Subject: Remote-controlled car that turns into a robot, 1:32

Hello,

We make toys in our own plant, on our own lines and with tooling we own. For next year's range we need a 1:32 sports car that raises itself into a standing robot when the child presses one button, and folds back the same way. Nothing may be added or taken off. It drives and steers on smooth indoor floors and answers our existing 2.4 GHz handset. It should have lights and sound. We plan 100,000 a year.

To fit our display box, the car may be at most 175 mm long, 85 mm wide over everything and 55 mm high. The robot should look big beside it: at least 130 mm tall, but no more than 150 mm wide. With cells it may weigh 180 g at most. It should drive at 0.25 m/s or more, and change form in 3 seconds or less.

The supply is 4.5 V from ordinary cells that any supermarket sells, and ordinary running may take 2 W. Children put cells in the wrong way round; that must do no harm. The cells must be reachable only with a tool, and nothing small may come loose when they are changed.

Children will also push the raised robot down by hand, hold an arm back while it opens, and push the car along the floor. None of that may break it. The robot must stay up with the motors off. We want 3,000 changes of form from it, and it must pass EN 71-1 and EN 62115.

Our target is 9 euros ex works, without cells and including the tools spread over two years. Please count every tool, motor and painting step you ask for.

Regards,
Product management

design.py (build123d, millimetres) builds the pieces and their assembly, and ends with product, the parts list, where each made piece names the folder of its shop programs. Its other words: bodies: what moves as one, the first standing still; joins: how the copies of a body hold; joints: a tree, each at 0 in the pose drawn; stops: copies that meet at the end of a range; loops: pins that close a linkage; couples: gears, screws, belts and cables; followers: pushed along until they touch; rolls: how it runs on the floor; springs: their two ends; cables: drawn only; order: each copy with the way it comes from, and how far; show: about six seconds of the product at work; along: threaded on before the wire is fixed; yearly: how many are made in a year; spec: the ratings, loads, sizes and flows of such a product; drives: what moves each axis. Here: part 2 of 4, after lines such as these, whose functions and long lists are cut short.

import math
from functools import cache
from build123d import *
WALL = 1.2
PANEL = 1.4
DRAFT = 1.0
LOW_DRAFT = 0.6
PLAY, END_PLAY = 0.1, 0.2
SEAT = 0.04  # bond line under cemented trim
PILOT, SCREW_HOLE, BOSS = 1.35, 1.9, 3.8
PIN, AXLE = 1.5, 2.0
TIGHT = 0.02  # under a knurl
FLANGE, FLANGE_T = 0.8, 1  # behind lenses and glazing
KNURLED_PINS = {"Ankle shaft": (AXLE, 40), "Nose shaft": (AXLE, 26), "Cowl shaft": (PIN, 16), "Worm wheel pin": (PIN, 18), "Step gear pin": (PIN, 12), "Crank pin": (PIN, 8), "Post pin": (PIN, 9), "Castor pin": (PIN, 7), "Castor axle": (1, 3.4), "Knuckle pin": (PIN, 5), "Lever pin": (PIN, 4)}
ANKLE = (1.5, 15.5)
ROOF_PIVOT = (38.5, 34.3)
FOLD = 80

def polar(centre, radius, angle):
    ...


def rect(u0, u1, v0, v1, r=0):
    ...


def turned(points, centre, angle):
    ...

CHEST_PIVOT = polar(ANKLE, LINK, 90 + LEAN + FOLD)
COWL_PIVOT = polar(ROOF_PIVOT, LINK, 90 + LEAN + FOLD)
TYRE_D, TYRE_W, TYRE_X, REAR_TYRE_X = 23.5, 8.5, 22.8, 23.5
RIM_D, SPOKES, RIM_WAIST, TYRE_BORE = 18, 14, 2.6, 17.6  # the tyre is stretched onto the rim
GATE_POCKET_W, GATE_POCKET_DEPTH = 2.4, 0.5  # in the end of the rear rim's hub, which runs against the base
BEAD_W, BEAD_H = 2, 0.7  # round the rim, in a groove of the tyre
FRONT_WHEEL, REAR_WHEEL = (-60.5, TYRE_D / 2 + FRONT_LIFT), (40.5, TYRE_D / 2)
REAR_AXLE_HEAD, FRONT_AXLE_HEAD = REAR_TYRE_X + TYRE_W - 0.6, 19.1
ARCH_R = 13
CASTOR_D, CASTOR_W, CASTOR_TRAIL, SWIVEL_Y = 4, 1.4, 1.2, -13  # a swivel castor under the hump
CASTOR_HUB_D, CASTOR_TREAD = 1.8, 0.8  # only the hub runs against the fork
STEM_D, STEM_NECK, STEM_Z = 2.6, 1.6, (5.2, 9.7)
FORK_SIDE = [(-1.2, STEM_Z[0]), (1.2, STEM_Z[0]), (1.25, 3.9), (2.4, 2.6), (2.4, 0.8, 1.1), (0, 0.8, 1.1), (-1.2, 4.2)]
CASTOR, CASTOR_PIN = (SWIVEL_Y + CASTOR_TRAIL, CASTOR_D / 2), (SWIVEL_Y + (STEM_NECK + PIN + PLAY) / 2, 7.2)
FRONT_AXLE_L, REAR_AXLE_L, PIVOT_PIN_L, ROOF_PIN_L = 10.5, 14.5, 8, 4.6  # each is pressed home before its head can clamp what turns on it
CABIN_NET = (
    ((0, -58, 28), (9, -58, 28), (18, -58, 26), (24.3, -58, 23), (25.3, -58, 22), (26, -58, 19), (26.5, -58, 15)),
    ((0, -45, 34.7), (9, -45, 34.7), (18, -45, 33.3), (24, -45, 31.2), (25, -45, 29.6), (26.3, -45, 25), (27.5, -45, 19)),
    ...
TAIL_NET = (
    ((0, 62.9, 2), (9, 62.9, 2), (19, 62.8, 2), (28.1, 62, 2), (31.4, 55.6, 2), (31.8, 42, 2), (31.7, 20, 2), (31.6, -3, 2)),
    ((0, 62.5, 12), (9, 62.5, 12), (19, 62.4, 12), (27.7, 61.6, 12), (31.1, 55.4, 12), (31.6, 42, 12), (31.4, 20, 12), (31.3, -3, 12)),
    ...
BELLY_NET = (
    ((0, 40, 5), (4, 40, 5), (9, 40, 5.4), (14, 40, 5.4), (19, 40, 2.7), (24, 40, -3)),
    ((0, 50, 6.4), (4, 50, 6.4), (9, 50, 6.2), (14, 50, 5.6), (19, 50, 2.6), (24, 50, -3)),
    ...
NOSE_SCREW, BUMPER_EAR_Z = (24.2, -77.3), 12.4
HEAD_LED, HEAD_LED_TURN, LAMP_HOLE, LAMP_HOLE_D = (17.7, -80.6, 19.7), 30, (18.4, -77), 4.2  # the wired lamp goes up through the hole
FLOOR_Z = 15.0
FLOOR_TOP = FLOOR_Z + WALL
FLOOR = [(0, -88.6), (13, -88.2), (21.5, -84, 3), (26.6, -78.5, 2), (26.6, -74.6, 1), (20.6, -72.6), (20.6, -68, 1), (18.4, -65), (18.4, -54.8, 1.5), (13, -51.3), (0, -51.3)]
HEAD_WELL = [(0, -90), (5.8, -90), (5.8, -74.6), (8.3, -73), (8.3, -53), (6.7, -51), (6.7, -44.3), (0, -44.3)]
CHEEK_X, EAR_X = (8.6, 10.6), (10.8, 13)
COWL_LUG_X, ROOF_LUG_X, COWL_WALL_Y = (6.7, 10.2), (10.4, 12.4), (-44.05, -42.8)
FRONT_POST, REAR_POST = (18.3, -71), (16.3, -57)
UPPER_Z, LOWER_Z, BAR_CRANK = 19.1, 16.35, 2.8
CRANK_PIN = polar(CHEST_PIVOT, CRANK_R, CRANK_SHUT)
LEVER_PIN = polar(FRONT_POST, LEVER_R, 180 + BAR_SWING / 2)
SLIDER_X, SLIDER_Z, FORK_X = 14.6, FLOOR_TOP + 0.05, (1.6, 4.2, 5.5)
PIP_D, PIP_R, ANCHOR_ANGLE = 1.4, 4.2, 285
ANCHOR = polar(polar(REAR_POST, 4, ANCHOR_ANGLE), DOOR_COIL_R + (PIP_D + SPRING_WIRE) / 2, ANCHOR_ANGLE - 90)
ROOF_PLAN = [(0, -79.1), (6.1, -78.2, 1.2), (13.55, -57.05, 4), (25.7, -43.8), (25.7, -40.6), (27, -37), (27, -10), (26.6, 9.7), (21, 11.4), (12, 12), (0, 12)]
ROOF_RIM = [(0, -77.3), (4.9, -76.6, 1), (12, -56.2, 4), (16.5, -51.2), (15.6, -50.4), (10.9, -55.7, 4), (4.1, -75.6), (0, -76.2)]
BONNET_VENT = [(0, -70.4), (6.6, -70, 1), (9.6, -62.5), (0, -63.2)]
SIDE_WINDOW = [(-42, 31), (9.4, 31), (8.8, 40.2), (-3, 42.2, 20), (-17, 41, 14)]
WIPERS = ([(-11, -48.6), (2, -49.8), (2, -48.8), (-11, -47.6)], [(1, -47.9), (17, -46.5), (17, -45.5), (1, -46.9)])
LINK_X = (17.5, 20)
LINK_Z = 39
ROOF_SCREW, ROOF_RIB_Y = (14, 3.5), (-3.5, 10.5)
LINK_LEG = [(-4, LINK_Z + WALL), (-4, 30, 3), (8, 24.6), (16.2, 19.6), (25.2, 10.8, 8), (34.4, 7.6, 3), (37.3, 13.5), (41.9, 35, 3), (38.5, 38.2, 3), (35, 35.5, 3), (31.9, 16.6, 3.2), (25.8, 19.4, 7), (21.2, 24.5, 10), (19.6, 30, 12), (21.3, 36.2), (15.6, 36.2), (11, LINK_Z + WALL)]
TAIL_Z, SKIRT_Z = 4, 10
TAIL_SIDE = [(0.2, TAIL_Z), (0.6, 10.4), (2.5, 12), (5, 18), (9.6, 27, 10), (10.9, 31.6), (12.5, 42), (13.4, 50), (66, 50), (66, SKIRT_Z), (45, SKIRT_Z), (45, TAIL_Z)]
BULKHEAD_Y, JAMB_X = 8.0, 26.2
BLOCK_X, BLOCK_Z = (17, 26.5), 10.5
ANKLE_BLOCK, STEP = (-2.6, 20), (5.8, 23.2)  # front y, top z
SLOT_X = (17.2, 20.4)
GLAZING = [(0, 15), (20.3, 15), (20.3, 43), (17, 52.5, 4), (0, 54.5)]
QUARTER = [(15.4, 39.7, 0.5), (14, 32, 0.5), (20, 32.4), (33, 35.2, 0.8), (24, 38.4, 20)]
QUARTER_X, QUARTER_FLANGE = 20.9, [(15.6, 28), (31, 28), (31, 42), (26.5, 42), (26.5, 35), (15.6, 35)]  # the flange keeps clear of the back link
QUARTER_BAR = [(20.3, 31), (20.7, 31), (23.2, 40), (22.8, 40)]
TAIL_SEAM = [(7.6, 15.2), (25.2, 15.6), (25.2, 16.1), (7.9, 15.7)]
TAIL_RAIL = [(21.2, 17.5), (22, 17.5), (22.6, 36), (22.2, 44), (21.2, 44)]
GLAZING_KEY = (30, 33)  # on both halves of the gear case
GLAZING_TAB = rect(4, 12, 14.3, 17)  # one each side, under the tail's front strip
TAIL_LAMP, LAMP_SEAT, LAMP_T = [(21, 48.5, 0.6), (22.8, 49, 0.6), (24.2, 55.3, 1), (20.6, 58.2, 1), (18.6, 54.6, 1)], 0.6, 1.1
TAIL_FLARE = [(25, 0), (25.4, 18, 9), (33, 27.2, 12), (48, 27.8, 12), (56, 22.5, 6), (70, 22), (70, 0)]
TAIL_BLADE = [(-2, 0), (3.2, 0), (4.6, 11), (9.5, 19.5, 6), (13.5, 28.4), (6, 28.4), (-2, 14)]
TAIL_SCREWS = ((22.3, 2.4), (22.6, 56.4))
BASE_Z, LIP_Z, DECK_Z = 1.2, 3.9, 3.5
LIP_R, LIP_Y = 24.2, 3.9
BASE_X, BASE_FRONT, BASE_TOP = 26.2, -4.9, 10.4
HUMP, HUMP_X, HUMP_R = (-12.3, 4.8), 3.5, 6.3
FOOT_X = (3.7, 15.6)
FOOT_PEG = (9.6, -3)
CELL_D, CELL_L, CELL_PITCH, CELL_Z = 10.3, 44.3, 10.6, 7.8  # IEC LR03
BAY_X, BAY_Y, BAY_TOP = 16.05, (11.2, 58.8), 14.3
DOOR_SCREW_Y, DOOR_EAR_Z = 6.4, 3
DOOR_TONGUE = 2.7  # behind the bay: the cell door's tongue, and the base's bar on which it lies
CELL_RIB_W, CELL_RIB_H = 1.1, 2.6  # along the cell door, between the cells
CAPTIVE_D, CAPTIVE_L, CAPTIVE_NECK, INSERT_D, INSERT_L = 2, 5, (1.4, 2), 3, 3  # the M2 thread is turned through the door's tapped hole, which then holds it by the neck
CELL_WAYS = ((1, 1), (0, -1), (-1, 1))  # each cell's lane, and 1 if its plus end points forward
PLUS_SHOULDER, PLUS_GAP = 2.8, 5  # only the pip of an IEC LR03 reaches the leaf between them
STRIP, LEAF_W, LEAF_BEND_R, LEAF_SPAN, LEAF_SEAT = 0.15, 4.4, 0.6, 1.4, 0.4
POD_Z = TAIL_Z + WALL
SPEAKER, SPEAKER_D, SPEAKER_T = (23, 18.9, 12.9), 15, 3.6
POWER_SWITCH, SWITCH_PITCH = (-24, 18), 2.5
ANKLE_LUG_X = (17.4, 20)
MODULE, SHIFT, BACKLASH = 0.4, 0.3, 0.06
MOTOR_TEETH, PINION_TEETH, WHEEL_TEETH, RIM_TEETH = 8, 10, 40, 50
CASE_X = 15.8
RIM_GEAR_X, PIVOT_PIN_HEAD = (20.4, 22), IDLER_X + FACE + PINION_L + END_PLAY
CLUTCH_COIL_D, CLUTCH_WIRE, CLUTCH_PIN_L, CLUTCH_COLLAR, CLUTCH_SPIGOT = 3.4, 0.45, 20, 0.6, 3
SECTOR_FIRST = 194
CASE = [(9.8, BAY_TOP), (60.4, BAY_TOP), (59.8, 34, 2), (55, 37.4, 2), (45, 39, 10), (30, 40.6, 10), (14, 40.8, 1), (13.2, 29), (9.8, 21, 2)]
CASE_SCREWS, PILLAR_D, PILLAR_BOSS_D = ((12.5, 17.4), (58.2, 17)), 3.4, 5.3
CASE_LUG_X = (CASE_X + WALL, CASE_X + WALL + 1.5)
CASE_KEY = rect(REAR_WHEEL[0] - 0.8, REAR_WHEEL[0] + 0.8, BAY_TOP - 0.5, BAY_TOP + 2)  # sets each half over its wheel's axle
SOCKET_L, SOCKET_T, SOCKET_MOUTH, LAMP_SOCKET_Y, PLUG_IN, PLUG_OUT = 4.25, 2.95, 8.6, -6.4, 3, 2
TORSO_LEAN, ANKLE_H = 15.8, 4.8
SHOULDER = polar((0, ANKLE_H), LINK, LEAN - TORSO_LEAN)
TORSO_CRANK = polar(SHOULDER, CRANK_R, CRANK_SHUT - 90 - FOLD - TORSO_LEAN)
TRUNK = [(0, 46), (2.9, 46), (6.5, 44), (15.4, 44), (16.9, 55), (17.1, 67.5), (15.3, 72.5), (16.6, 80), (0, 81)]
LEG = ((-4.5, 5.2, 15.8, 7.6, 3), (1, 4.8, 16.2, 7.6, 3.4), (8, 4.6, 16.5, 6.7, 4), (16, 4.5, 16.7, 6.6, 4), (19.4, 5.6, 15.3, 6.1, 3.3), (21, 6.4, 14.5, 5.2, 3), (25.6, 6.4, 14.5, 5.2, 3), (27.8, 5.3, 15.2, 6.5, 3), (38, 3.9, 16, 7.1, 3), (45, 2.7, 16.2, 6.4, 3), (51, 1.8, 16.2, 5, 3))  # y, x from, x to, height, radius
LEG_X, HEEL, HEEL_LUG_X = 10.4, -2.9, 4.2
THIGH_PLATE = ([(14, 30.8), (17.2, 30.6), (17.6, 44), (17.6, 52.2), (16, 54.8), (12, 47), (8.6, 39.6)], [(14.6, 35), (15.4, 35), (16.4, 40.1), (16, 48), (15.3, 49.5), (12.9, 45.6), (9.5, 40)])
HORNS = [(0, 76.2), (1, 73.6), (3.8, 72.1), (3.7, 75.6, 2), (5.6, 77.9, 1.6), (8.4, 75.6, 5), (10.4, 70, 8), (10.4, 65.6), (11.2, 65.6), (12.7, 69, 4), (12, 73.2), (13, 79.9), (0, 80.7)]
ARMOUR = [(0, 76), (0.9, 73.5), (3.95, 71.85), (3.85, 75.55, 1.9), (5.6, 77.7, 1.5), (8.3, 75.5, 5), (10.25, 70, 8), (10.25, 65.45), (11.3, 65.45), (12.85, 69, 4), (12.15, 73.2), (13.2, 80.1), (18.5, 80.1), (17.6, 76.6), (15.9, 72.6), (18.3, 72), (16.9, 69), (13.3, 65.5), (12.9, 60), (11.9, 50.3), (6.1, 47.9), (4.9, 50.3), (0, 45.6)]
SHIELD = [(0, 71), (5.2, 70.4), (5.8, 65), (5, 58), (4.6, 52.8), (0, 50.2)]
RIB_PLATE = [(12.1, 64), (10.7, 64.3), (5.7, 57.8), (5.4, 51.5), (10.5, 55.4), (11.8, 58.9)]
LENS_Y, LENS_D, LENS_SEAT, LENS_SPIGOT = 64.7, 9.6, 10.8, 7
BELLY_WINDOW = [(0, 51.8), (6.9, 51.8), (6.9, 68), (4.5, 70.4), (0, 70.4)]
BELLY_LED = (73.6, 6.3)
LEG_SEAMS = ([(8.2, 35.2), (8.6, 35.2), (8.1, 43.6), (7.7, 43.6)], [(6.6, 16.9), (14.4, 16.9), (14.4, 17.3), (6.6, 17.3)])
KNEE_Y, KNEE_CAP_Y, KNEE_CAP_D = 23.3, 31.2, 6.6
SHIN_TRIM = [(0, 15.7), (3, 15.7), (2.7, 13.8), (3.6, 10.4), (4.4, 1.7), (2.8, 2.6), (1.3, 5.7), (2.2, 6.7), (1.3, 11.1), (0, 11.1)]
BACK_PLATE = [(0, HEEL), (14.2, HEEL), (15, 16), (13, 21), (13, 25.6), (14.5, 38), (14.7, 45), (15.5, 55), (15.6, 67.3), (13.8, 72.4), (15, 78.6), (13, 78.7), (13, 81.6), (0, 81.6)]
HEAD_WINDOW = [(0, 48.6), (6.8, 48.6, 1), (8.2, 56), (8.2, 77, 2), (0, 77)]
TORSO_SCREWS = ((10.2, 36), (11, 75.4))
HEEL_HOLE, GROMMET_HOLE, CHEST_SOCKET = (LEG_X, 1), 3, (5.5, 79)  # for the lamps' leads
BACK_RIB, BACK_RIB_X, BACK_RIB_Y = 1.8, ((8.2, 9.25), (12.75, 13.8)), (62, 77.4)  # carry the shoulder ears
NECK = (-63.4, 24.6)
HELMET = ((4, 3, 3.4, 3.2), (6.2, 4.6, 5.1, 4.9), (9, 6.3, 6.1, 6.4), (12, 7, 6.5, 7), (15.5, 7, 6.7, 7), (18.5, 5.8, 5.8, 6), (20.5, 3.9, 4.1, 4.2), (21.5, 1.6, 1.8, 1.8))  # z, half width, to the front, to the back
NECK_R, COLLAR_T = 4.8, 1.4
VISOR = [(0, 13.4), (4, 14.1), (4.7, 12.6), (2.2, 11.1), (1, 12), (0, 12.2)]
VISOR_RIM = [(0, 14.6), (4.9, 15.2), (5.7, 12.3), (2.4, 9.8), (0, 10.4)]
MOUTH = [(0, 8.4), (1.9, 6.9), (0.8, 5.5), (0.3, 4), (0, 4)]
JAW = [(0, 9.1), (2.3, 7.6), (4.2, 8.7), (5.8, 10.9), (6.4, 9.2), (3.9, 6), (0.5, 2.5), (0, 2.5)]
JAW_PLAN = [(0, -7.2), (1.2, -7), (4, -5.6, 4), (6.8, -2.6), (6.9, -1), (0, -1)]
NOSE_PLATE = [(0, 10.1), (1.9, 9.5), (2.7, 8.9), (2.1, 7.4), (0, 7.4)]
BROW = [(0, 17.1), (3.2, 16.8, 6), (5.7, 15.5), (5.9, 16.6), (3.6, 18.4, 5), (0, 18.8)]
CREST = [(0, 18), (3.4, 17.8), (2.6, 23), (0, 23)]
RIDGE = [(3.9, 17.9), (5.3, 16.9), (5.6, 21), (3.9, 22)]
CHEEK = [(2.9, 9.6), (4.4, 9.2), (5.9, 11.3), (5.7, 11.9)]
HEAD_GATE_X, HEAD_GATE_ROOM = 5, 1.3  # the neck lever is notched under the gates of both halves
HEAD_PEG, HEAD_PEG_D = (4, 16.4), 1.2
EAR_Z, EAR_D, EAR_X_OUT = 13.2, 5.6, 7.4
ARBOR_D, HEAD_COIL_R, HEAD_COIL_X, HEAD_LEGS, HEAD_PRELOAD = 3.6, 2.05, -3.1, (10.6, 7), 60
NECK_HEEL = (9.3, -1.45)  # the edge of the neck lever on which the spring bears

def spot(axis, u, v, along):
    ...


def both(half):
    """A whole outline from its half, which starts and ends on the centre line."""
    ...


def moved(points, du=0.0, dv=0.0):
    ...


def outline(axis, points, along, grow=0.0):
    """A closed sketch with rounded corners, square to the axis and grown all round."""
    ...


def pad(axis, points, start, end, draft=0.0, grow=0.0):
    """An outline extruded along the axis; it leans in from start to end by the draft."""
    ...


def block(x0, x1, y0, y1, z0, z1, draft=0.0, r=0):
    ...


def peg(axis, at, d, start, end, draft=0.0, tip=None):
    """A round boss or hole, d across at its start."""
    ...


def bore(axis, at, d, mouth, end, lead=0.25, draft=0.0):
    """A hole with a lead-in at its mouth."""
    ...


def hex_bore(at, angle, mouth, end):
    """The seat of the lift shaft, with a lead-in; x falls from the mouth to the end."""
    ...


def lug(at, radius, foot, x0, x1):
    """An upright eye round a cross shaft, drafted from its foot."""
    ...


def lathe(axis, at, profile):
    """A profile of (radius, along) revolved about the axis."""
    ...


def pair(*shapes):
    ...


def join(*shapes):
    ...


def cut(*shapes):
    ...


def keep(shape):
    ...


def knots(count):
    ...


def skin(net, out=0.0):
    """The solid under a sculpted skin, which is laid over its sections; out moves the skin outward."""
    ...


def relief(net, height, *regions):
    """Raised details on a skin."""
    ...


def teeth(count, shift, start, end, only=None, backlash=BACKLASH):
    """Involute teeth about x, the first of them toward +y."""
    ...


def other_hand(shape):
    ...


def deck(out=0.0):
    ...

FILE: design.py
@cache
def make_roof():
    with BuildPart() as roof:
        join(deck(), skin(CABIN_NET))
        join(*relief(CABIN_NET, 0.5, *(pad("z", wiper, 30, 40) for wiper in WIPERS)))
        join(*relief(CABIN_NET, 0.25, *pair(pad("x", SIDE_WINDOW, 18, 30))))
        keep(pad("z", both(ROOF_PLAN), 15, 50))
        cut(pad("z", both(BONNET_VENT), 20, 40) - deck(-0.35))
        y, z = COWL_PIVOT
        lug = pad("x", [(y - 2.3, z + 8), (y - 2.1, z - 2.1, 2), (y + 2.1, z - 2.1, 2), (y + 2.3, z + 8)], *ROOF_LUG_X) & pad("z", rect(*ROOF_LUG_X, y - 4, y + 4), z + 8, z - 3, LOW_DRAFT)
        rim = pad("z", both(ROOF_RIM), 20, 40)
        ring = peg("z", (0, -68.5), 8, 20, 40) - peg("z", (0, -68.5), 6.8, 20, 40)
        room = deck(-1.5).cut(rim - deck(-2), ring - deck(-1.7)).fuse(skin(CABIN_NET, -PANEL))
        seat = LINK_Z + WALL
        rib = block(ROOF_SCREW[0] - 0.45, ROOF_SCREW[0] + 0.45, *ROOF_RIB_Y, seat, 48, -LOW_DRAFT)
        cut(room.cut(*pair(lug, rib.fuse(peg("z", ROOF_SCREW, BOSS, seat, 48, -DRAFT)))))
        cut(*pair(bore("x", COWL_PIVOT, PIN + PLAY, ROOF_LUG_X[1], ROOF_LUG_X[0] - 0.2), bore("z", ROOF_SCREW, PILOT, seat, seat + 4.3)))
    return roof.part


def beside_link():
    """All that lies outside the left leg's inner face."""
    return pad("y", [(LINK_X[0] + 0.4, 4), (40, 4), (40, 42), (LINK_X[0], 42)], -8, 46)


@cache
def make_back_link():
    with BuildPart() as link:
        join(*pair(pad("x", LINK_LEG, LINK_X[0] - 1, LINK_X[1]) & beside_link()))
        join(block(-LINK_X[0] - 0.5, LINK_X[0] + 0.5, -3.9, 10.9, LINK_Z, LINK_Z + WALL))
        join(*(block(-LINK_X[0] - 0.5, LINK_X[0] + 0.5, y, y + WALL, LINK_Z, LINK_Z - 2.6, DRAFT) for y in (-3.3, 8.3)))  # ribs
        cut(*pair(hex_bore(ROOF_PIVOT, SECTOR_FIRST + FOLD, LINK_X[1], 15), peg("z", ROOF_SCREW, SCREW_HOLE, LINK_Z, LINK_Z + WALL)))
    return link.part


# ---- Tail
def ankle_housing(inset=0.0):
    """The rounded block beside the left ankle, and the step behind it."""
    parts = []
    for (front, top), back, radius in ((ANKLE_BLOCK, 8.6, 2.2), (STEP, 10.5 if not inset else 14, 1)):
        x0, x1, r = BLOCK_X[0] + inset, BLOCK_X[1] - inset + (0.5 if radius == 1 else 0), max(radius - inset, 0.3)
        rows = [(BLOCK_Z - 2 * inset, 0), (top - inset - r, 0.17), (top - inset - 0.5 * r, 0.17 + 0.13 * r), (top - inset - 0.13 * r, 0.17 + 0.5 * r), (top - inset, 0.17 + r)]
        parts.append(Solid.make_loft([outline("z", rect(x0, x1, front + inset, back + r, r + 0.5), z, -step) for z, step in rows], ruled=True))
    return parts


@cache
def tail_body(inset=0.0):
    """The tail, solid, less a wall of that thickness."""
    side = TAIL_SIDE if not inset else [(0.2, -4), *TAIL_SIDE[1:9], (66, -4)]
    jamb = JAMB_X + inset / 2
    well = pad("z", rect(-jamb, jamb, -10, BULKHEAD_Y + 0.3), 30, -3, DRAFT, grow=inset)
    body = (skin(TAIL_NET, -inset) & pad("x", side, -35, 35, grow=-inset)) - well
    return body.fuse(*pair(*ankle_housing(inset)))


def tail_openings():
    """What is open toward the floor: under the ankle housings, the wheel arches, the ways for leads and ankle lugs."""
    y, z = REAR_WHEEL
    arch = pad("x", [(y - ARCH_R - 0.6, -20), (y + ARCH_R + 0.6, -20), (y + ARCH_R, z + ARCH_R, ARCH_R), (y - ARCH_R, z + ARCH_R, ARCH_R)], 27.6, 36)
    lug = block(15.5, ANKLE_LUG_X[1] + 0.2, ANKLE[0] - 2.6, ANKLE[0] + 2.6, 9, ANKLE[1] + 2.6, LOW_DRAFT)
    leads = pad("y", [(LEG_X - 1.3, 9), (LEG_X + 1.3, 9), (LEG_X + 1.1, 22, 1), (LEG_X - 1.1, 22, 1)], 7, 11)
    return [block(-BASE_X - 0.5, BASE_X + 0.5, -10, 12, 0, BLOCK_Z, DRAFT), leads, *pair(arch, lug)]


def quarter_window():
    return pad("x", QUARTER, QUARTER_X, 35)


def link_slot():
    return pad("z", rect(*SLOT_X, 4, 16.5), 50, STEP[1] + 0.4, LOW_DRAFT, grow=0.3)


@cache
def make_tail():
    with BuildPart() as tail:
        join(tail_body())
        sides = pad("x", TAIL_SIDE, -35, 35)
        join(*(detail & sides for detail in relief(TAIL_NET, 0.5, pad("x", TAIL_FLARE, -35, 35), *pair(pad("x", TAIL_BLADE, 28.5, 35)))))
        join(*relief(TAIL_NET, 0.35, *pair(pad("z", TAIL_RAIL, 34, 48))))
        cut(*(seam - skin(TAIL_NET, -0.2) for seam in pair(pad("x", TAIL_SEAM, 29, 35))))
        bosses = [peg("z", TAIL_SCREWS[0], 3.5, BLOCK_Z, 19.5, -LOW_DRAFT), peg("z", TAIL_SCREWS[1], 3.5, SKIRT_Z + WALL, 40, -LOW_DRAFT)]
        cut(tail_body(PANEL).cut(*pair(*bosses)))
        cut(*tail_openings())
        cut(pad("z", both(GLAZING), 30, 50), *pair(link_slot()))
        cut(*pair(quarter_window(), pad("z", TAIL_LAMP, 30, 45) - skin(TAIL_NET, -LAMP_SEAT)))
        cut(*pair(bore("z", TAIL_SCREWS[0], PILOT, BLOCK_Z, BLOCK_Z + 4.6), bore("z", TAIL_SCREWS[1], PILOT, SKIRT_Z + WALL, SKIRT_Z + WALL + 4.6)))
    return tail.part


@cache
def make_rear_glazing():
    """Stands keyed on both halves of the gear case; the tail comes down on its rear flange and its two front tabs."""
    rib = block(CASE_X, CASE_X + WALL, 18, 47, 36, 50)
    tabs = pair(pad("z", GLAZING_TAB, 30, 50))
    with BuildPart() as glazing:
        join(skin(TAIL_NET) & pad("z", both(GLAZING), 30, 50, grow=-2 * PLAY))
        cut(skin(TAIL_NET, -PANEL).cut(*pair(rib), *tabs, pad("z", rect(-15, 15, 49.5, 56), 30, 50)))
        join(skin(TAIL_NET, -PANEL - SEAT) & pad("z", both([(0, 49.5), (15, 49.5), (15, 53.7), (0, 55.5)]), 30, 50))
        cut(skin(TAIL_NET, -PANEL - FLANGE_T) & block(-15.2, 15.2, 48, 58, 30, 50))
        join(*(skin(TAIL_NET, -PANEL - SEAT) & tab for tab in tabs))
        cut(*(skin(TAIL_NET, -PANEL - FLANGE_T) & room for room in pair(pad("z", GLAZING_TAB, 30, 50, grow=2 * PLAY))))
        cut(pad("x", CASE, -SLOT_X[0], SLOT_X[0], grow=SEAT), *pair(pad("x", rect(*GLAZING_KEY, 38, 41.2), CASE_X - 0.1, SLOT_X[0], grow=SEAT), block(SLOT_X[0], 25, 0, 25.3, 30, 50)))
    return glazing.part


@cache
def make_left_quarter_light():
    """Goes in from inside, until its flange lies on the tail."""
    with BuildPart() as light:
        join(skin(TAIL_NET) & pad("x", QUARTER, QUARTER_X + SEAT, 35, grow=-2 * SEAT))
        join(skin(TAIL_NET, -PANEL - SEAT) & pad("x", QUARTER, QUARTER_X + SEAT, 35, grow=FLANGE) & pad("x", QUARTER_FLANGE, 18, 36))
        cut(skin(TAIL_NET, -PANEL - FLANGE_T), pad("x", QUARTER_BAR, 18, 35) - skin(TAIL_NET, -0.25))
    return light.part


def make_right_quarter_light():
    return other_hand(make_left_quarter_light())


@cache
def make_left_tail_lamp():
    with BuildPart() as lamp:
        join(skin(TAIL_NET, LAMP_T - LAMP_SEAT) & pad("z", TAIL_LAMP, 30, 45, grow=-2 * SEAT))
        cut(skin(TAIL_NET, SEAT - LAMP_SEAT))
    return lamp.part


def make_right_tail_lamp():
    return other_hand(make_left_tail_lamp())


def foot_body(inset=0.0):
    x0, x1 = FOOT_X
    plan = [(x0 + 1.2, -14.6), (x1 - 2.2, -14.2), (x1, -7.5), (x1, 5.5), (x0, 5.5), (x0, -6)]
    side = [(-15, 0), (-14.6, 4.6), (-12.6, 7.2), (-2.5, 10.2, 6), (6, 10.8), (6, 0)]
    return pad("z", plan, DECK_Z - inset, 12, 4, grow=-inset) & pad("x", side, 0, 20, grow=-inset)


def make_left_foot():
    x = sum(FOOT_X) / 2 - 0.3
    with BuildPart() as foot:
        join(foot_body())
        instep = pad("x", [(-12.6, 7.7), (-2.5, 10.7, 6), (3, 11), (3, 8), (-12.6, 6.8)], 0, 20)
        plates = ([(0, -11.8), (1.4, -11.8), (1.7, -9.6), (3.3, -9.4), (3.3, -7.6), (1.9, -7), (1.6, -4.8), (0, -4.8)], [(0, -3), (1.8, -3), (3.3, -1), (2.4, -0.2), (1.4, -1.6), (0, -1.6)])
        join(*(instep & pad("z", moved(both(plate), x), 6, 12) for plate in plates))
        cut(foot_body(WALL) - peg("z", FOOT_PEG, 3.2, DECK_Z, 12, -DRAFT))
        join(peg("z", FOOT_PEG, 2 - SEAT, DECK_Z, DECK_Z - 2))
    return foot.part


def make_right_foot():
    return other_hand(make_left_foot())


# ---- Torso
@cache
def leg(out=0.0, low=0.0):
    """The left leg, solid, from heel to hip."""
    sections = []
    for y, x0, x1, high, r in LEG:
        lean = 0.03 * high
        sections.append(outline("y", [(x0, low + out), (x1, low + out), (x1 - lean, high, r), (x0 + lean, high, r)], y, out))
    return Solid.make_loft(sections, ruled=True) & pad("z", rect(-5, 25, HEEL - out, 60), low - 0.5, 12, 3)


@cache
def torso_room(inset=WALL):
    trunk = pad("z", both(TRUNK), -1, 14, DRAFT, grow=-inset) & skin(BELLY_NET, -inset)
    return trunk.fuse(*pair(leg(-inset, -1)))


def torso_openings():
    """The seat of the lifting frame, and notches for its crank, its ears and the headlights' socket."""
    x = CHEST_SOCKET[0]
    return [pad("z", both(BACK_PLATE), -1, WALL, grow=PLAY), block(-2.2, 2.2, 78, 83, -0.5, 4.3, DRAFT), block(x - 2.15, x + 2.15, 78, 83, -0.5, WALL + SOCKET_T + SEAT, DRAFT), *pair(block(EAR_X[0] - 0.2, EAR_X[1] + 0.2, 78, 83, -0.5, 3.9, DRAFT))]


@cache
def make_torso():
    with BuildPart() as torso:
        join(pad("z", both(TRUNK), 0, 14, DRAFT) & skin(BELLY_NET), *pair(leg()))
        join(*relief(BELLY_NET, 1.4, pad("z", both(HORNS), 2, 14)))
        join(*pair(Solid.make_loft([outline("z", THIGH_PLATE[0], 1.5), outline("z", THIGH_PLATE[1], 8)], ruled=True), pad("z", THIGH_PLATE[0], 0, 1.5)))
        join(*pair(lug((0, ANKLE_H), 2.2, 0, HEEL_LUG_X + PLAY, BLOCK_X[0] - PLAY)))
        y, z = BELLY_LED
        saddle = block(-2.7, 2.7, y - 2.8, y - 1.2, z - 1, 11, -DRAFT)  # holds the lamp
        x, mouth = CHEST_SOCKET
        seat = pad("x", [(mouth - SOCKET_L - 1.1, 3.4), (mouth - SOCKET_L - SEAT, 3.4), (mouth - SOCKET_L - SEAT, WALL + SOCKET_T + SEAT), (82, WALL + SOCKET_T + SEAT), (82, 11), (mouth - SOCKET_L - 1.3, 11)], x - 0.5, x + 0.5)  # holds the socket
        cut(torso_room().cut(saddle, seat, *pair(*(peg("z", at, BOSS, WALL, 11, -DRAFT) for at in TORSO_SCREWS))))
        cut(*torso_openings())
        cut(pad("z", both(BELLY_WINDOW), 3, 14))
        cut(peg("y", (0, z), 3.06, y - 3.1, y), block(-1.53, 1.53, y - 3.1, y, 3, z), *pair(bore("x", (0, ANKLE_H), AXLE + PLAY, BLOCK_X[0] - PLAY, 0)))
        cut(*pair(*(pad("z", seam, 3, 9) - leg(-0.15) for seam in LEG_SEAMS)))
        cut(*pair(*(bore("z", at, PILOT, WALL, WALL + 4.3) for at in TORSO_SCREWS)))
    return torso.part


@cache
def make_belly_armour():
    with BuildPart() as armour:
        join(skin(BELLY_NET, WALL + SEAT) & pad("z", both(ARMOUR), 0, 14))
        join(*relief(BELLY_NET, 1.8, pad("z", both(SHIELD), 2, 14)), *relief(BELLY_NET, 1.55, *pair(pad("z", RIB_PLATE, 2, 14), peg("z", (6.2, 72.6), 2.6, 2, 14))))
        join(peg("z", (0, LENS_Y), LENS_D + 0.4, 7, LENS_SEAT))
        cut(peg("z", (0, LENS_Y), LENS_D + 0.1, LENS_SEAT, 14), skin(BELLY_NET, SEAT), peg("z", (0, LENS_Y), LENS_SPIGOT, 5, 14))
    return armour.part


def make_belly_lens():
    with BuildPart() as lens:
        r, spigot = LENS_D / 2, LENS_SPIGOT / 2 - SEAT
        join(lathe("z", (0, 0), [(0, 1.2), (2, 1.1), (3.1, 0.85), (3.3, 1.2), (4.3, 1.2), (r, 0.9), (r, 0), (spigot, 0), (spigot, -1.1), (spigot - 0.2, -1.4), (2.3, -1.4), (2.2, -0.3), (0, -0.3)]))
        facets = [block(k - 0.1, k + 0.1, -4, 4, 0.95, 2) for k in (-1.5, -0.5, 0.5, 1.5)]
        for turn in (0, 90):
            cut(*(Rot(0, 0, turn) * line & peg("z", (0, 0), 5.6, 0, 2) for line in facets))
    return lens.part


@cache
def make_left_knee_trim():
    with BuildPart() as trim:
        band = [(LEG_X - 5.35, 1.4), (LEG_X + 5.45, 1.4), (LEG_X + 5.25, 6.5, 4), (LEG_X - 5.15, 6.5, 4)]
        join(pad("y", band, KNEE_Y - 2.3, KNEE_Y + 2.3) & block(0, 20, KNEE_Y - 2.2, KNEE_Y + 2.2, 1.4, 9, DRAFT))
        join(pad("x", [(KNEE_Y - 1.6, 4), (KNEE_Y + 1.6, 4), (KNEE_Y + 1.5, 8, 1.4), (KNEE_Y - 1.5, 8, 1.4)], LEG_X - 4.1, LEG_X + 4.1))
        join(peg("z", (LEG_X, KNEE_Y - 2.2), 5.1, 4, 7.6, DRAFT), block(LEG_X - 1.6, LEG_X + 1.6, KNEE_Y, KNEE_CAP_Y, 4, 7.8, DRAFT))
        join(peg("z", (LEG_X, KNEE_CAP_Y), KNEE_CAP_D, 4, 8.2, DRAFT), peg("z", (LEG_X, KNEE_CAP_Y), 4.2, 8, 8.6))
        cut(block(LEG_X - 1.5, LEG_X + 1.5, KNEE_CAP_Y - 0.3, KNEE_CAP_Y + 0.3, 8.35, 9), leg(SEAT))
    return trim.part


def make_right_knee_trim():
    return other_hand(make_left_knee_trim())


@cache
def make_left_shin_trim():
    with BuildPart() as trim:
        join(leg(1.15) & pad("z", moved(both(SHIN_TRIM), LEG_X), 3, 12))
        cut(leg(SEAT))
    return trim.part


def make_right_shin_trim():
    return other_hand(make_left_shin_trim())


@cache
def make_lifting_frame():
    (y, z), (crank_y, crank_z) = SHOULDER, TORSO_CRANK
    rib_start, rib_end = BACK_RIB_Y
    eye = [(rib_end, -BACK_RIB), (y - 2, -BACK_RIB), (y + 2.3, 0), (y + 2.2, z + 2.2, 1.9), (81.4, z + 2.2), (80.8, 3.7), (rib_end + 0.2, 3.7), (rib_end, 0)]
    with BuildPart() as frame:
        join(pad("z", both(BACK_PLATE), 0, WALL), lug((0, ANKLE_H), 2.2, 1, -HEEL_LUG_X, HEEL_LUG_X))
        for span in (EAR_X, (-1.3, 1.3), (-EAR_X[1], -EAR_X[0])):
            join(pad("x", eye, -14, 14) & block(*span, 76, 90, 0, 5, LOW_DRAFT).fuse(block(*span, 76, 90, 0, -3, LOW_DRAFT)))
        join(block(-BACK_RIB_X[1][1], BACK_RIB_X[1][1], rib_end - 0.2, rib_end + 1, 0, -BACK_RIB))
        join(*pair(*(pad("x", [(rib_start, 0), (rib_start + 11, -BACK_RIB), (rib_end, -BACK_RIB), (rib_end, 0)], *span) for span in BACK_RIB_X)))
        crank = [(79, 0), (y - 3.6, -1.5), (crank_y - 2.3, crank_z - 1.4, 1.8), (crank_y + 1.9, crank_z - 2.6, 2), (crank_y + 2.1, 0)]
        join(pad("x", crank, -2, 2) & block(-1.3, 1.3, 78, 92, 0, -9, LOW_DRAFT), pad("x", [(y, 0), (crank_y + 2.1, 0), (y + 2, z + 0.5), (y, z)], -1.25, 1.25))
        cut(pad("z", both(HEAD_WINDOW), -1, 2), peg("z", HEEL_HOLE, GROMMET_HOLE, -1, 2))
        cut(peg("x", (0, ANKLE_H), AXLE + PLAY, -6, 6), *pair(bore("x", SHOULDER, AXLE + PLAY, EAR_X[1], 0), bore("x", TORSO_CRANK, PIN - TIGHT, 1.25, 0)))
        cut(*pair(*(peg("z", at, SCREW_HOLE, 0, WALL) for at in TORSO_SCREWS)))
    return frame.part


# ---- Head
@cache
def helmet(out=0.0):
    sections = []
    for k, (z, half, front, back) in enumerate(HELMET):
        z += out * (0, 0, 0, 0, 0.1, 0.45, 0.8, 1)[k] - out * (0.4, 0.3, 0.1, 0, 0, 0, 0, 0)[k]
        grow = out * (0.9, 0.95, 1, 1, 1, 0.9, 0.6, 0.25)[k]
        half, front, back = half + grow, front + grow, back + grow
        arcs = [Edge.make_bspline([(half, 0, z), (0.985 * half, 0.45 * way, z), (0.5 * half, 1.08 * way, z), (-0.5 * half, 1.08 * way, z), (-0.985 * half, 0.45 * way, z), (-half, 0, z)], knots(6), 3) for way in (-front, back)]
        sections.append(Wire(arcs))
    return Solid.make_loft(sections)


def head_room(inset=WALL):
    return helmet(-inset).fuse(peg("z", (0, 0), 2 * (NECK_R - inset - 0.3), -1, 8))


def peg_bosses(way):
    """Inside the helmet, for the two pegs that locate its halves."""
    return pair(pad("y", rect(HEAD_PEG[0] - 1.4, 7, HEAD_PEG[1] - 1.3, HEAD_PEG[1] + 1.4, 1.2), 0, way * 7, -DRAFT))


def head_half(way):
    """What the face (-1) and the back of the head (1) share: helmet, ears, neck and collar."""
    reach = 5.4 if way < 0 else 8.5
    join(helmet(), peg("z", (0, 0), 2 * NECK_R + 0.6, 0.5, 7.8, tip=2 * NECK_R - 0.6))
    join(*pair(peg("x", (0, EAR_Z), EAR_D, 5, EAR_X_OUT, tip=EAR_D - 0.8)))
    join(pad("y", rect(-6.4, 6.4, 0, COLLAR_T), 0, way * reach, LOW_DRAFT) & pad("z", both([(0, 9), (7, 9), (7, -1), (2.8, -5.6), (0, -5.6)]), -1, 3))

@cache
def make_face():
    with BuildPart() as face:
        head_half(-1)
        for plate, height in ((CREST, 0.4), (BROW, 0.7), (VISOR_RIM, 0.35), (NOSE_PLATE, 0.6)):
            join(helmet(height) & pad("y", both(plate), 1, -10, DRAFT))
        for plate, height in ((RIDGE, 0.5), (CHEEK, 0.25)):
            join(*pair(helmet(height) & pad("y", plate, 1, -10, LOW_DRAFT)))
        chin = pad("x", [(0, 1.5), (-5.3, 2.2), (-7.4, 7.2), (-7.4, 12), (0, 12)], -8, 8)
        join(pad("y", both(JAW), 0, -8, LOW_DRAFT) & pad("z", both(JAW_PLAN), 1, 13) & chin)
        keep(block(-12, 12, -12, 0, -2, 25))
        cut(head_room().cut(*peg_bosses(-1)))
        join(*pair(peg("y", HEAD_PEG, HEAD_PEG_D - SEAT, 0, 1.2, tip=HEAD_PEG_D - 0.2)))
        cut(*(pad("y", both(window), -9, -2, DRAFT) for window in (VISOR, MOUTH)))
    return face.part


@cache
def make_head_back():
    with BuildPart() as back:
        head_half(1)
        join(helmet(0.4) & pad("y", both(CREST), -1, 10, DRAFT))
        join(*pair(helmet(0.5) & pad("y", RIDGE, -1, 10, LOW_DRAFT)))
        keep(block(-12, 12, 0, 12, -2, 25))
        cut(head_room().cut(*peg_bosses(1)))
        cut(*pair(bore("y", HEAD_PEG, HEAD_PEG_D, 0, 1.5, 0.15)))
    return back.part


@cache
def make_neck_lever():
    """Carries the head from the cowl shaft; its mask stands behind the visor and the mouth, and its spring sits on the arbor."""
    y, z = COWL_PIVOT[0] - NECK[0], COWL_PIVOT[1] - NECK[1]
    arm = [(6.5, -1.4), (10.2, -2), (y + 0.6, z - 1.9), (y + 1.7, z - 1), (y + 3, z - 1), (y + 3, z + 0.3), (y + 1.7, z + 0.9), (y, z + 2.3, 1.8), (y - 2.6, z + 1), (8.7, 1.3), (8.7, -0.4), (6.5, -0.4)]
    stem = [(-2.8, -1), (-1.5, -1), (-1.4, 6.2), (-2.3, 8.5), (-2.4, 12), (-3.5, 12), (-3.7, 8), (-2.8, 5.4)]
    with BuildPart() as lever:
        for side, half_width in ((rect(-2.9, *NECK_HEEL, 0), 6.2), (arm, 2.6), (stem, 1.5), (rect(-3.65, -2.25, 11, 14.8), 4)):
            join(*pair(pad("x", side, 0, half_width, LOW_DRAFT)))
        join(peg("x", (y, z), 4, 0, COWL_LUG_X[0] - PLAY, LOW_DRAFT), peg("x", (y, z), ARBOR_D, -2, PLAY - COWL_LUG_X[0], LOW_DRAFT))
        cut(peg("x", (y, z), PIN + PLAY, -8, 0), bore("x", (y, z), PIN + PLAY, COWL_LUG_X[0] - PLAY, 0))
        cut(pad("x", rect(-HEAD_GATE_ROOM, HEAD_GATE_ROOM, -2, 1), HEAD_GATE_X - HEAD_GATE_ROOM, 7, -LOW_DRAFT))
    return lever.part


# ---- Inside the nose
def led_place():
    return Pos(*HEAD_LED) * Rot(0, 0, HEAD_LED_TURN) * Rot(90, 0, 0)


@cache
def make_chest_frame():
    (y, z), (cowl_y, cowl_z) = CHEST_PIVOT, COWL_PIVOT
    with BuildPart() as frame:
        join(pad("z", both(FLOOR), FLOOR_Z, FLOOR_TOP), block(-12.5, 12.5, -52.8, COWL_WALL_Y[1], FLOOR_TOP, FLOOR_TOP + WALL))
        cut(pad("z", both(HEAD_WELL), 10, 20))
        cheek = pad("x", [(-88, FLOOR_Z), (y - 2.6, z - 2.5, 2.3), (y + 2.5, z - 2.5, 2.3), (y + 3, FLOOR_Z)], 0, 12) & pad("z", rect(*CHEEK_X, -92, -76), FLOOR_Z, 4, LOW_DRAFT)
        join(*pair(cheek))
        post = pad("x", [(-51, FLOOR_TOP + 0.5), (-43, FLOOR_TOP + 0.5), (-43.3, cowl_z - 2), (cowl_y + 1.9, cowl_z + 1.9, 1.9), (cowl_y - 2.1, cowl_z + 1.9, 1.9)], 0, 13) & pad("z", rect(*COWL_LUG_X, -55, -40), FLOOR_TOP, 32, LOW_DRAFT)
        join(*pair(post), block(-7.5, 7.5, *COWL_WALL_Y, FLOOR_TOP + 0.5, cowl_z - 1, LOW_DRAFT))
        join(*pair(block(SLIDER_X + PLAY, SLIDER_X + PLAY + WALL, -85.5, -60.5, FLOOR_TOP, FLOOR_TOP + WALL), peg("z", FRONT_POST, 5.2, FLOOR_TOP, UPPER_Z - PLAY)))
        join(*pair(peg("z", NOSE_SCREW, 4.2, FLOOR_Z, BUMPER_EAR_Z + WALL, DRAFT)))
        join(*pair(peg("z", ANCHOR, PIP_D + 0.08, FLOOR_TOP, 22.6, LOW_DRAFT)))
        saddle = (led_place() * block(-2.7, 2.7, FLOOR_TOP - HEAD_LED[2], -0.5, 1.2, 3.2)) - led_place() * peg("z", (0, 0), 3.06, 0, 5)
        join(*pair(saddle))
        cut(*pair(bore("x", CHEST_PIVOT, AXLE - TIGHT, CHEEK_X[1] - 0.05, 0), bore("x", COWL_PIVOT, PIN - TIGHT, COWL_LUG_X[1] - 0.1, 0)))
        cut(*pair(peg("z", LAMP_HOLE, LAMP_HOLE_D, FLOOR_Z, FLOOR_TOP), peg("z", NOSE_SCREW, SCREW_HOLE, BUMPER_EAR_Z, FLOOR_TOP), bore("z", FRONT_POST, PIN - TIGHT, UPPER_Z - PLAY, FLOOR_Z), bore("z", REAR_POST, PIN - TIGHT, FLOOR_TOP, FLOOR_Z, 0.15)))
    return frame.part


@cache
def make_slider():
    """The torso's crank pin runs in its two upright channels, the bars' lever pins in its two cross slots."""
    y, slot, half = CRANK_PIN[0], LEVER_PIN[1], (PIN + PLAY) / 2
    with BuildPart() as slider:
        join(pad("z", both([(0, y - 2.4), (11, y - 2.4), (SLIDER_X, y + 0.5), (SLIDER_X, slot + 2.2), (8.6, slot + 2.2), (8.6, y + 5.8), (6, y + 5.2), (0, y + 5.2)]), SLIDER_Z, SLIDER_Z + WALL))
        join(*pair(block(8.6, SLIDER_X, slot - 2.2, slot + 2.2, SLIDER_Z, UPPER_Z - PLAY)))
        join(*pair(block(FORK_X[0], FORK_X[2], y - 2.4, y + 2.4, SLIDER_Z, 12, LOW_DRAFT)))
        cut(block(-FORK_X[1], FORK_X[1], y - half, y + half, SLIDER_Z + WALL, 11, -LOW_DRAFT), block(-1.5, 1.5, y - 3, y + 3.7, SLIDER_Z - 1, 20))
        cut(*pair(pad("z", [(10.5, slot - half, 0.7), (16, slot - half), (16, slot + half), (10.5, slot + half, 0.7)], 15, 20)))
    return slider.part


# ---- Base
def base_blocks(inset=0.0):
    low, top, back = BASE_Z - inset, BASE_TOP - inset, BAY_Y[0] - 0.4 - inset
    side = pad("x", [(BASE_FRONT - 0.2, -2), (BASE_FRONT, 8), (BASE_FRONT + 2.2, BASE_TOP), (14, BASE_TOP), (14, -2)], -30, 30, grow=-inset)
    outer = block(16 + inset, BASE_X - inset, -8, back, low, top + 1, DRAFT) & side
    middle = block(-HUMP_X + 0.1 + inset, HUMP_X - 0.1 - inset, -8, back, low, top + 1, LOW_DRAFT) & side
    y, z = HUMP
    arch = pad("x", [(y - HUMP_R - 0.3, -12), (y + HUMP_R + 0.3, -12), (y + HUMP_R, z + HUMP_R, HUMP_R), (y - HUMP_R, z + HUMP_R, HUMP_R)], -5, 5, grow=-inset)
    return [*pair(outer), middle, arch & block(-HUMP_X + inset, HUMP_X - inset, -25, 0, low, 13, LOW_DRAFT)]


def lip_plan(inset, start, end):
    return (peg("z", (0, LIP_Y), 2 * (LIP_R - inset), start, end) & block(-30, 30, -30, -3, start, end)).fuse(block(-22 + inset, 22 - inset, -4, BAY_Y[0] - 0.6 - inset, start, end))


def bay(inset):
    return block(-BAY_X - WALL + inset, BAY_X + WALL - inset, BAY_Y[0] - WALL + inset, BAY_Y[1] + WALL - inset, BASE_Z - inset, BAY_TOP - inset, LOW_DRAFT)


POD = [(16.5, 9), (BASE_X - 0.5, 9), (BASE_X - 0.5, 10.2), (29.6, 11), (29.6, 27), (16.5, 27)]
TAIL_TAB = [(16.5, 53.4), (25.6, 53.4), (25.6, 58.6, 2), (20.5, 58.6), (19, 60.5), (16.5, 60.5)]


def castor_well():
    """The room in which the castor swivels, and the socket of its stem."""
    low, high = STEM_Z
    return lathe("z", (0, SWIVEL_Y), [(0, 0), (3.55, 0), (3.5, 2.6), (2.8, DECK_Z), (2.33, 4.1), (2.3, low + END_PLAY), (STEM_D / 2 + 0.3, low + END_PLAY), ((STEM_D + PLAY) / 2, low + 0.45), ((STEM_D + PLAY) / 2, high), (0, high)])


def cell_guides():
    """Shoulders beside each plus leaf, which keep a reversed cell off it."""
    roof, guides = BAY_TOP - WALL, []
    for lane, way in CELL_WAYS:
        x, wall = lane * CELL_PITCH, BAY_Y[way < 0]
        guides += [block(x + s * PLUS_GAP / 2, x + s * (PLUS_GAP / 2 + 1), wall - way * 0.3, wall + way * PLUS_SHOULDER, roof + 0.15, 4.4, LOW_DRAFT) for s in (1, -1)]
    return guides


def cell_signs():
    """Plus and minus, sunk into the bay's roof at the ends of each cell."""
    roof, signs = BAY_TOP - WALL, []
    for lane, way in CELL_WAYS:
        x, (plus, minus) = lane * CELL_PITCH, (BAY_Y[0] + 8, BAY_Y[1] - 8)[::way]
        signs += [block(x - 2, x + 2, y - 0.4, y + 0.4, roof - 1, roof + 0.2) for y in (plus, minus)] + [block(x - 0.4, x + 0.4, plus - 2, plus + 2, roof - 1, roof + 0.2)]
    return signs


def door_seats():
    """The ways for the cell door's ear and tongue."""
    return [block(-2.2, 2.2, DOOR_SCREW_Y, BAY_Y[0] + 1, 0, DOOR_EAR_Z + WALL, LOW_DRAFT), block(-4.2, 4.2, BAY_Y[1] - 1, BAY_Y[1] + WALL + 0.1, 0, 3.9, LOW_DRAFT)]


@cache
def make_base():
    x, y, z = SPEAKER
    socket = moved(rect(-2.04, 2.04, -4.34, 4.34), *POWER_SWITCH)
    with BuildPart() as base:
        join(lip_plan(0, BASE_Z, LIP_Z))
        cut(lip_plan(1.7, DECK_Z, LIP_Z), block(-23, 23, -4, 12, DECK_Z, LIP_Z))
        join(*base_blocks())
        join(bay(0))
        join(*pair(pad("z", POD, TAIL_Z, POD_Z), pad("z", TAIL_TAB, SKIRT_Z, SKIRT_Z + WALL), lug(REAR_WHEEL, 2.2, BASE_Z, 16.5, 20.2)))
        join(*pair(block(16.5, 17.5, TAIL_TAB[0][1], TAIL_TAB[2][1], SKIRT_Z, BASE_Z, LOW_DRAFT)))
        join(*pair(lug(ANKLE, 2.2, BASE_TOP - 0.5, *ANKLE_LUG_X), pad("x", CASE_KEY, CASE_X - WALL, CASE_X + WALL)))
        for (at_y, at_z), foot in zip(CASE_SCREWS, (POD_Z, SKIRT_Z + WALL)):
            join(*pair(lug((at_y, at_z), 1.9, BAY_TOP - 0.5, *CASE_LUG_X), block(16.5, CASE_LUG_X[1], at_y - 2.05, at_y + 2.05, BAY_TOP - 0.5, foot - 0.1, -LOW_DRAFT)))
        join(block(x - 1.3, x + SPEAKER_T + 1.3, y - 4, y + 4, POD_Z - 0.5, POD_Z + 2.8), pad("z", socket, POD_Z - 0.5, POD_Z + 2.5, grow=WALL))
        join(block(-5.6, 5.6, BAY_Y[1] + 0.5, BAY_Y[1] + DOOR_TONGUE, BASE_Z, BASE_Z + WALL), *pair(block(4, 5.6, BAY_Y[1] + 0.5, BAY_Y[1] + DOOR_TONGUE, BASE_Z, 4.1)))
        cut(lip_plan(WALL, 0, DECK_Z - WALL), bay(WALL))
        cut(*(room - block(-3, 3, DOOR_SCREW_Y - 2.8, 12, DOOR_EAR_Z + WALL, 11, -DRAFT) - block(-3, 3, SWIVEL_Y - 2.5, CASTOR_PIN[0] + 1.7, STEM_Z[0] + END_PLAY, 12, -DRAFT) for room in base_blocks(WALL)))
        cut(*door_seats(), castor_well(), *cell_signs())
        cut(*(block(-13.1, 13.1, *span, 12, 15) for span in ((BAY_Y[0] + LEAF_SEAT + PLAY, BAY_Y[0] + 3), (BAY_Y[1] - 3, BAY_Y[1] - LEAF_SEAT - PLAY))))
        join(*cell_guides())
        cut(peg("x", (y, z), SPEAKER_D + 0.06, x - 0.03, x + SPEAKER_T + 0.03), *(block(19, 21.2, y + k, y + k + 1.2, 3, 6) for k in (-5.4, -3, -0.6, 1.8, 4.2)))
        cut(pad("z", socket, POD_Z, POD_Z + 3), pad("z", moved(rect(-1.1, 1.1, -2.2, 2.2), *POWER_SWITCH), 3, 6))
        cut(bore("z", (0, DOOR_SCREW_Y), INSERT_D, DOOR_EAR_Z + WALL, DOOR_EAR_Z + CAPTIVE_L + 1), *pair(bore("x", CASTOR_PIN, PIN - TIGHT, HUMP_X - 0.05, 0), *(peg("x", at, SCREW_HOLE, 16, 20) for at in CASE_SCREWS)))
        cut(*pair(bore("x", REAR_WHEEL, AXLE - TIGHT, 20.2, REAR_AXLE_HEAD - REAR_AXLE_L), bore("x", ANKLE, AXLE - TIGHT, ANKLE_LUG_X[1] - 0.05, 17), bore("z", FOOT_PEG, 2, DECK_Z, 0)))
        cut(*pair(peg("z", TAIL_SCREWS[0], SCREW_HOLE, 8, 11), peg("z", TAIL_SCREWS[1], SCREW_HOLE, SKIRT_Z, SKIRT_Z + WALL)))
    return base.part


def make_cell_door(hole=CAPTIVE_D):
    front, back = BAY_Y
    with BuildPart() as door:
        join(block(-BAY_X + 0.2, BAY_X - 0.2, front + 0.2, back - 0.2, BASE_Z, BASE_Z + WALL))
        join(pad("x", [(back - 1.5, 2), (back - 0.2, 2), (back - 0.2, 2.45), (back + DOOR_TONGUE, 2.45), (back + DOOR_TONGUE, 3.6), (back - 0.3, 3.6), (back - 1.5, BASE_Z + WALL)], -3.8, 3.8))
        join(pad("x", [(DOOR_SCREW_Y - 2.1, DOOR_EAR_Z), (front - 1.6, DOOR_EAR_Z), (front - 0.4, BASE_Z), (front + 1.4, BASE_Z), (front + 1.4, BASE_Z + WALL), (front + 0.2, DOOR_EAR_Z + WALL), (DOOR_SCREW_Y - 2.1, DOOR_EAR_Z + WALL)], -2, 2))
        join(*pair(block((CELL_PITCH - CELL_RIB_W) / 2, (CELL_PITCH + CELL_RIB_W) / 2, front + 1.4, back - 1.4, BASE_Z + WALL, BASE_Z + WALL + CELL_RIB_H, LOW_DRAFT)))
        cut(peg("z", (0, DOOR_SCREW_Y), hole, 2, 5))
    return door.part


# A contact from the foot of its outer leg: straights, and bends in degrees
LEAF_ROOT, LEAF_PRELOAD = 0.4, 6.5  # free, each leaf stands 0.75 further out: it presses on cells from 43.3 to 44.5 long
LEAF_RUNS, LEAF_BENDS = (2.4, LEAF_SPAN - 2 * LEAF_BEND_R, 0.6, 6.4, 2.2), (90, 90, -10, 45)


def leaf_section(runs, bends):
    """The strip on edge; the origin lies on the top inner edge of the bay's end wall."""
    at, way, sides = (-LEAF_SPAN - STRIP / 2, -LEAF_BEND_R - runs[0]), 90, ([], [])
    for run, bend in zip(runs, (*bends, 0)):
        end = polar(at, run, way)
        for edges, side in zip(sides, (90, -90)):
            edges.append(Edge.make_line(*(spot("x", *polar(p, STRIP / 2, way + side), 0) for p in (at, end))))
        if bend:
            hand = math.copysign(90, bend)
            centre = polar(end, LEAF_BEND_R + STRIP / 2, way - hand)
            for edges, side in zip(sides, (90, -90)):
                edges.append(Edge.make_three_point_arc(*(spot("x", *polar(centre, LEAF_BEND_R + STRIP / 2 + STRIP / 2 * side / hand, way + hand - bend * k / 2), 0) for k in range(3))))
            at, way = polar(centre, LEAF_BEND_R + STRIP / 2, way + hand - bend), way - bend
    a, b = sides
    return Face(Wire([*a, Edge.make_line(a[-1] @ 1, b[-1] @ 1), *b, Edge.make_line(a[0] @ 0, b[0] @ 0)]))


def make_end_contact():
    with BuildPart() as contact:
        extrude(leaf_section(LEAF_RUNS, LEAF_BENDS), LEAF_W / 2, dir=(1, 0, 0), both=True)
    return contact.part


def make_bridge_contact():
    with BuildPart() as contact:
        extrude(leaf_section(LEAF_RUNS, LEAF_BENDS), (CELL_PITCH + LEAF_W) / 2, dir=(1, 0, 0), both=True)
        cut(block(-(CELL_PITCH - LEAF_W) / 2, (CELL_PITCH - LEAF_W) / 2, -0.6, 4, -12, -LEAF_BEND_R - LEAF_ROOT))
    return contact.part


def make_castor():
    r, half, hole = CASTOR_D / 2, CASTOR_W / 2, (KNURLED_PINS["Castor axle"][0] + PLAY) / 2
    side = [(hole, half), (CASTOR_HUB_D / 2, half), (CASTOR_HUB_D / 2, CASTOR_TREAD / 2), (r - 0.1, CASTOR_TREAD / 2), (r, 0.3)]
    with BuildPart() as castor:
        join(lathe("x", (0, 0), [*side, *((radius, -x) for radius, x in side[::-1])]))
    return castor.part


def fork_slot():
    half = CASTOR_W / 2 + PLAY
    return block(-half, half, -4, 4, CASTOR_D + END_PLAY, -1, -LOW_DRAFT)


def make_castor_fork():
    """Turns on the tip of its stem; a cross pin in the stem's neck keeps it in the base."""
    (low, high), r, neck, (d, length) = STEM_Z, STEM_D / 2, STEM_NECK / 2, KNURLED_PINS["Castor axle"]
    under, over = (CASTOR_PIN[1] + way * (PIN / 2 + PLAY) for way in (-1, 1))
    with BuildPart() as fork:
        join(pad("x", FORK_SIDE, -length / 2, length / 2))
        join(lathe("z", (0, 0), [(0, low), (r, low), (r, under - 0.03), (neck, under), (neck, over), (r, over + 0.03), (r, high - 0.5), (0.3, high), (0, high)]))
        cut(fork_slot(), *pair(bore("x", (CASTOR_TRAIL, CASTOR[1]), d - TIGHT, length / 2, 0, 0.1)))
    return fork.part


# ---- Wheels: x from the tyre's inner face
def bead(seat, play=0.0):
    """Its section on a seat of that radius, from the inner flank to the outer."""
    half = BEAD_W / 2 + play
    return [(seat + up, TYRE_W / 2 + along) for up, along in ((0, -half), (BEAD_H, 0.1 - half), (BEAD_H, half - 0.1), (0, half))]


def make_tyre():
    r, w = TYRE_D / 2, TYRE_W
    grooves = [p for x in (2.4, w / 2, w - 2.4) for p in ((r, x - 0.3), (r - 0.35, x - 0.2), (r - 0.35, x + 0.2), (r, x + 0.3))]
    with BuildPart() as tyre:
        join(lathe("x", (0, 0), [(TYRE_BORE / 2, 0.2), (r - 1.6, 0), (r - 0.7, 0.15), (r - 0.2, 0.6), (r, 1.3), *grooves, (r, w - 1.3), (r - 0.2, w - 0.6), (r - 0.7, w - 0.15), (r - 1.6, w), (TYRE_BORE / 2, w - 0.2), *bead(TYRE_BORE / 2, 0.05)[::-1]]))
        cut(*(pad("x", turned(rect(r - 0.35, r + 1, -0.25, 0.25), (0, 0), angle), *span) for angle in range(0, 360, 12) for span in ((-1, 1.7), (w - 1.7, w + 1))))
    return tyre.part


def rim_body(inner):
    r, face = RIM_D / 2, TYRE_W - 0.3
    join(lathe("x", (0, 0), [(r + 0.03, inner), *bead(r + 0.08), (r + 0.03, face), (r - 0.9, face), (r - 1.1, face - 0.4), (2.2, face - 0.1), (2, face + 0.2), (0, face + 0.2), (0, 0.5), (2.1, 0.5), (2.25, face - 1.9), (r - 1.25, face - 1.9), (r - 1.1, inner)]))
    for k in range(SPOKES):
        angle = 360 * k / SPOKES
        cut(pad("x", turned([(5, -0.5), (7.6, -1.05), (7.6, 1.05), (5, 0.5)], (0, 0), angle), 2, 10), pad("x", turned([(2.8, -0.15), (5, -0.5), (5, 0.5), (2.8, 0.15)], (0, 0), angle), face - 0.7, 10))


@cache
def make_front_rim():
    with BuildPart() as rim:
        rim_body(0.2)
        cut(bore("x", (0, 0), AXLE - TIGHT, 0.5, FRONT_AXLE_HEAD + FRONT_AXLE_L - TYRE_X))
    return rim.part


@cache
def make_rear_rim():
    start, end = (x - REAR_TYRE_X for x in RIM_GEAR_X)
    with BuildPart() as rim:
        rim_body(end)
        join(teeth(RIM_TEETH, -SHIFT, start, end) - peg("x", (0, 0), RIM_D - 2.1, start, end, tip=RIM_D - 2.2), peg("x", (0, 0), 4.2, 0.5, start - 0.1, DRAFT))
        cut(*(peg("x", (0, 0), AXLE + PLAY, RIM_WAIST, mouth, -LOW_DRAFT) for mouth in (-4, 10)), peg("x", (0, 0), 3.3, TYRE_W - 0.7, 10))
        cut(block(start - 1, start - 0.1 + GATE_POCKET_DEPTH, 0, 3, -GATE_POCKET_W / 2, GATE_POCKET_W / 2))
    return rim.part


def pin_profile(d, length):
    head = 0.8 * d
    return [(0, 0.5), (head - 0.15, 0.5), (head, 0.35), (head, 0), (d / 2, 0), (d / 2, 0.2 - length), (d / 2 - 0.15, -length), (0, -length)]


def headed_pin(d, length):
    with BuildPart() as pin:
        join(lathe("z", (0, 0), pin_profile(d, length)))
    return pin.part


def dowel_profile(d, length):
    r, end = d / 2, d / 10
    return [(0, length), (r - end, length), (r, length - end), (r, end), (r - end, 0), (0, 0)]


@cache
def make_dowel(d, length):
    with BuildPart() as dowel:
        join(lathe("z", (0, 0), dowel_profile(d, length)))
    return dowel.part


def make_ankle_shaft():
    return make_dowel(*KNURLED_PINS["Ankle shaft"])


def make_nose_shaft():
    return make_dowel(*KNURLED_PINS["Nose shaft"])


def make_cowl_shaft():
    return make_dowel(*KNURLED_PINS["Cowl shaft"])


def make_worm_wheel_pin():
    return make_dowel(*KNURLED_PINS["Worm wheel pin"])


def make_step_gear_pin():
    return make_dowel(*KNURLED_PINS["Step gear pin"])


def clutch_pin_profile():
    r, collar = PIN / 2, CLUTCH_COIL_D / 2
    return [(0, CLUTCH_SPIGOT), (r - 0.15, CLUTCH_SPIGOT), (r, CLUTCH_SPIGOT - 0.15), (r, CLUTCH_COLLAR), (collar, CLUTCH_COLLAR), (collar, 0), (r, 0), (r, 0.15 - CLUTCH_PIN_L), (r - 0.15, -CLUTCH_PIN_L), (0, -CLUTCH_PIN_L)]


def make_clutch_pin():
    """Its collar backs the clutch pinion, so that the spring doesn't spread the gear case."""
    with BuildPart() as pin:
        join(lathe("z", (0, 0), clutch_pin_profile()))
    return pin.part


def make_crank_pin():
    return make_dowel(*KNURLED_PINS["Crank pin"])


def make_post_pin():
    return make_dowel(*KNURLED_PINS["Post pin"])


def make_castor_pin():
    return make_dowel(*KNURLED_PINS["Castor pin"])


def make_castor_axle():
    return make_dowel(*KNURLED_PINS["Castor axle"])


def make_roof_pin():
    return headed_pin(PIN, ROOF_PIN_L)


def make_knuckle_pin():
    return make_dowel(*KNURLED_PINS["Knuckle pin"])


def make_lever_pin():
    return make_dowel(*KNURLED_PINS["Lever pin"])


def make_front_axle():
    return headed_pin(AXLE, FRONT_AXLE_L)


def make_rear_axle():
    return headed_pin(AXLE, REAR_AXLE_L)


def make_pivot_pin():
    return headed_pin(PIN, PIVOT_PIN_L)
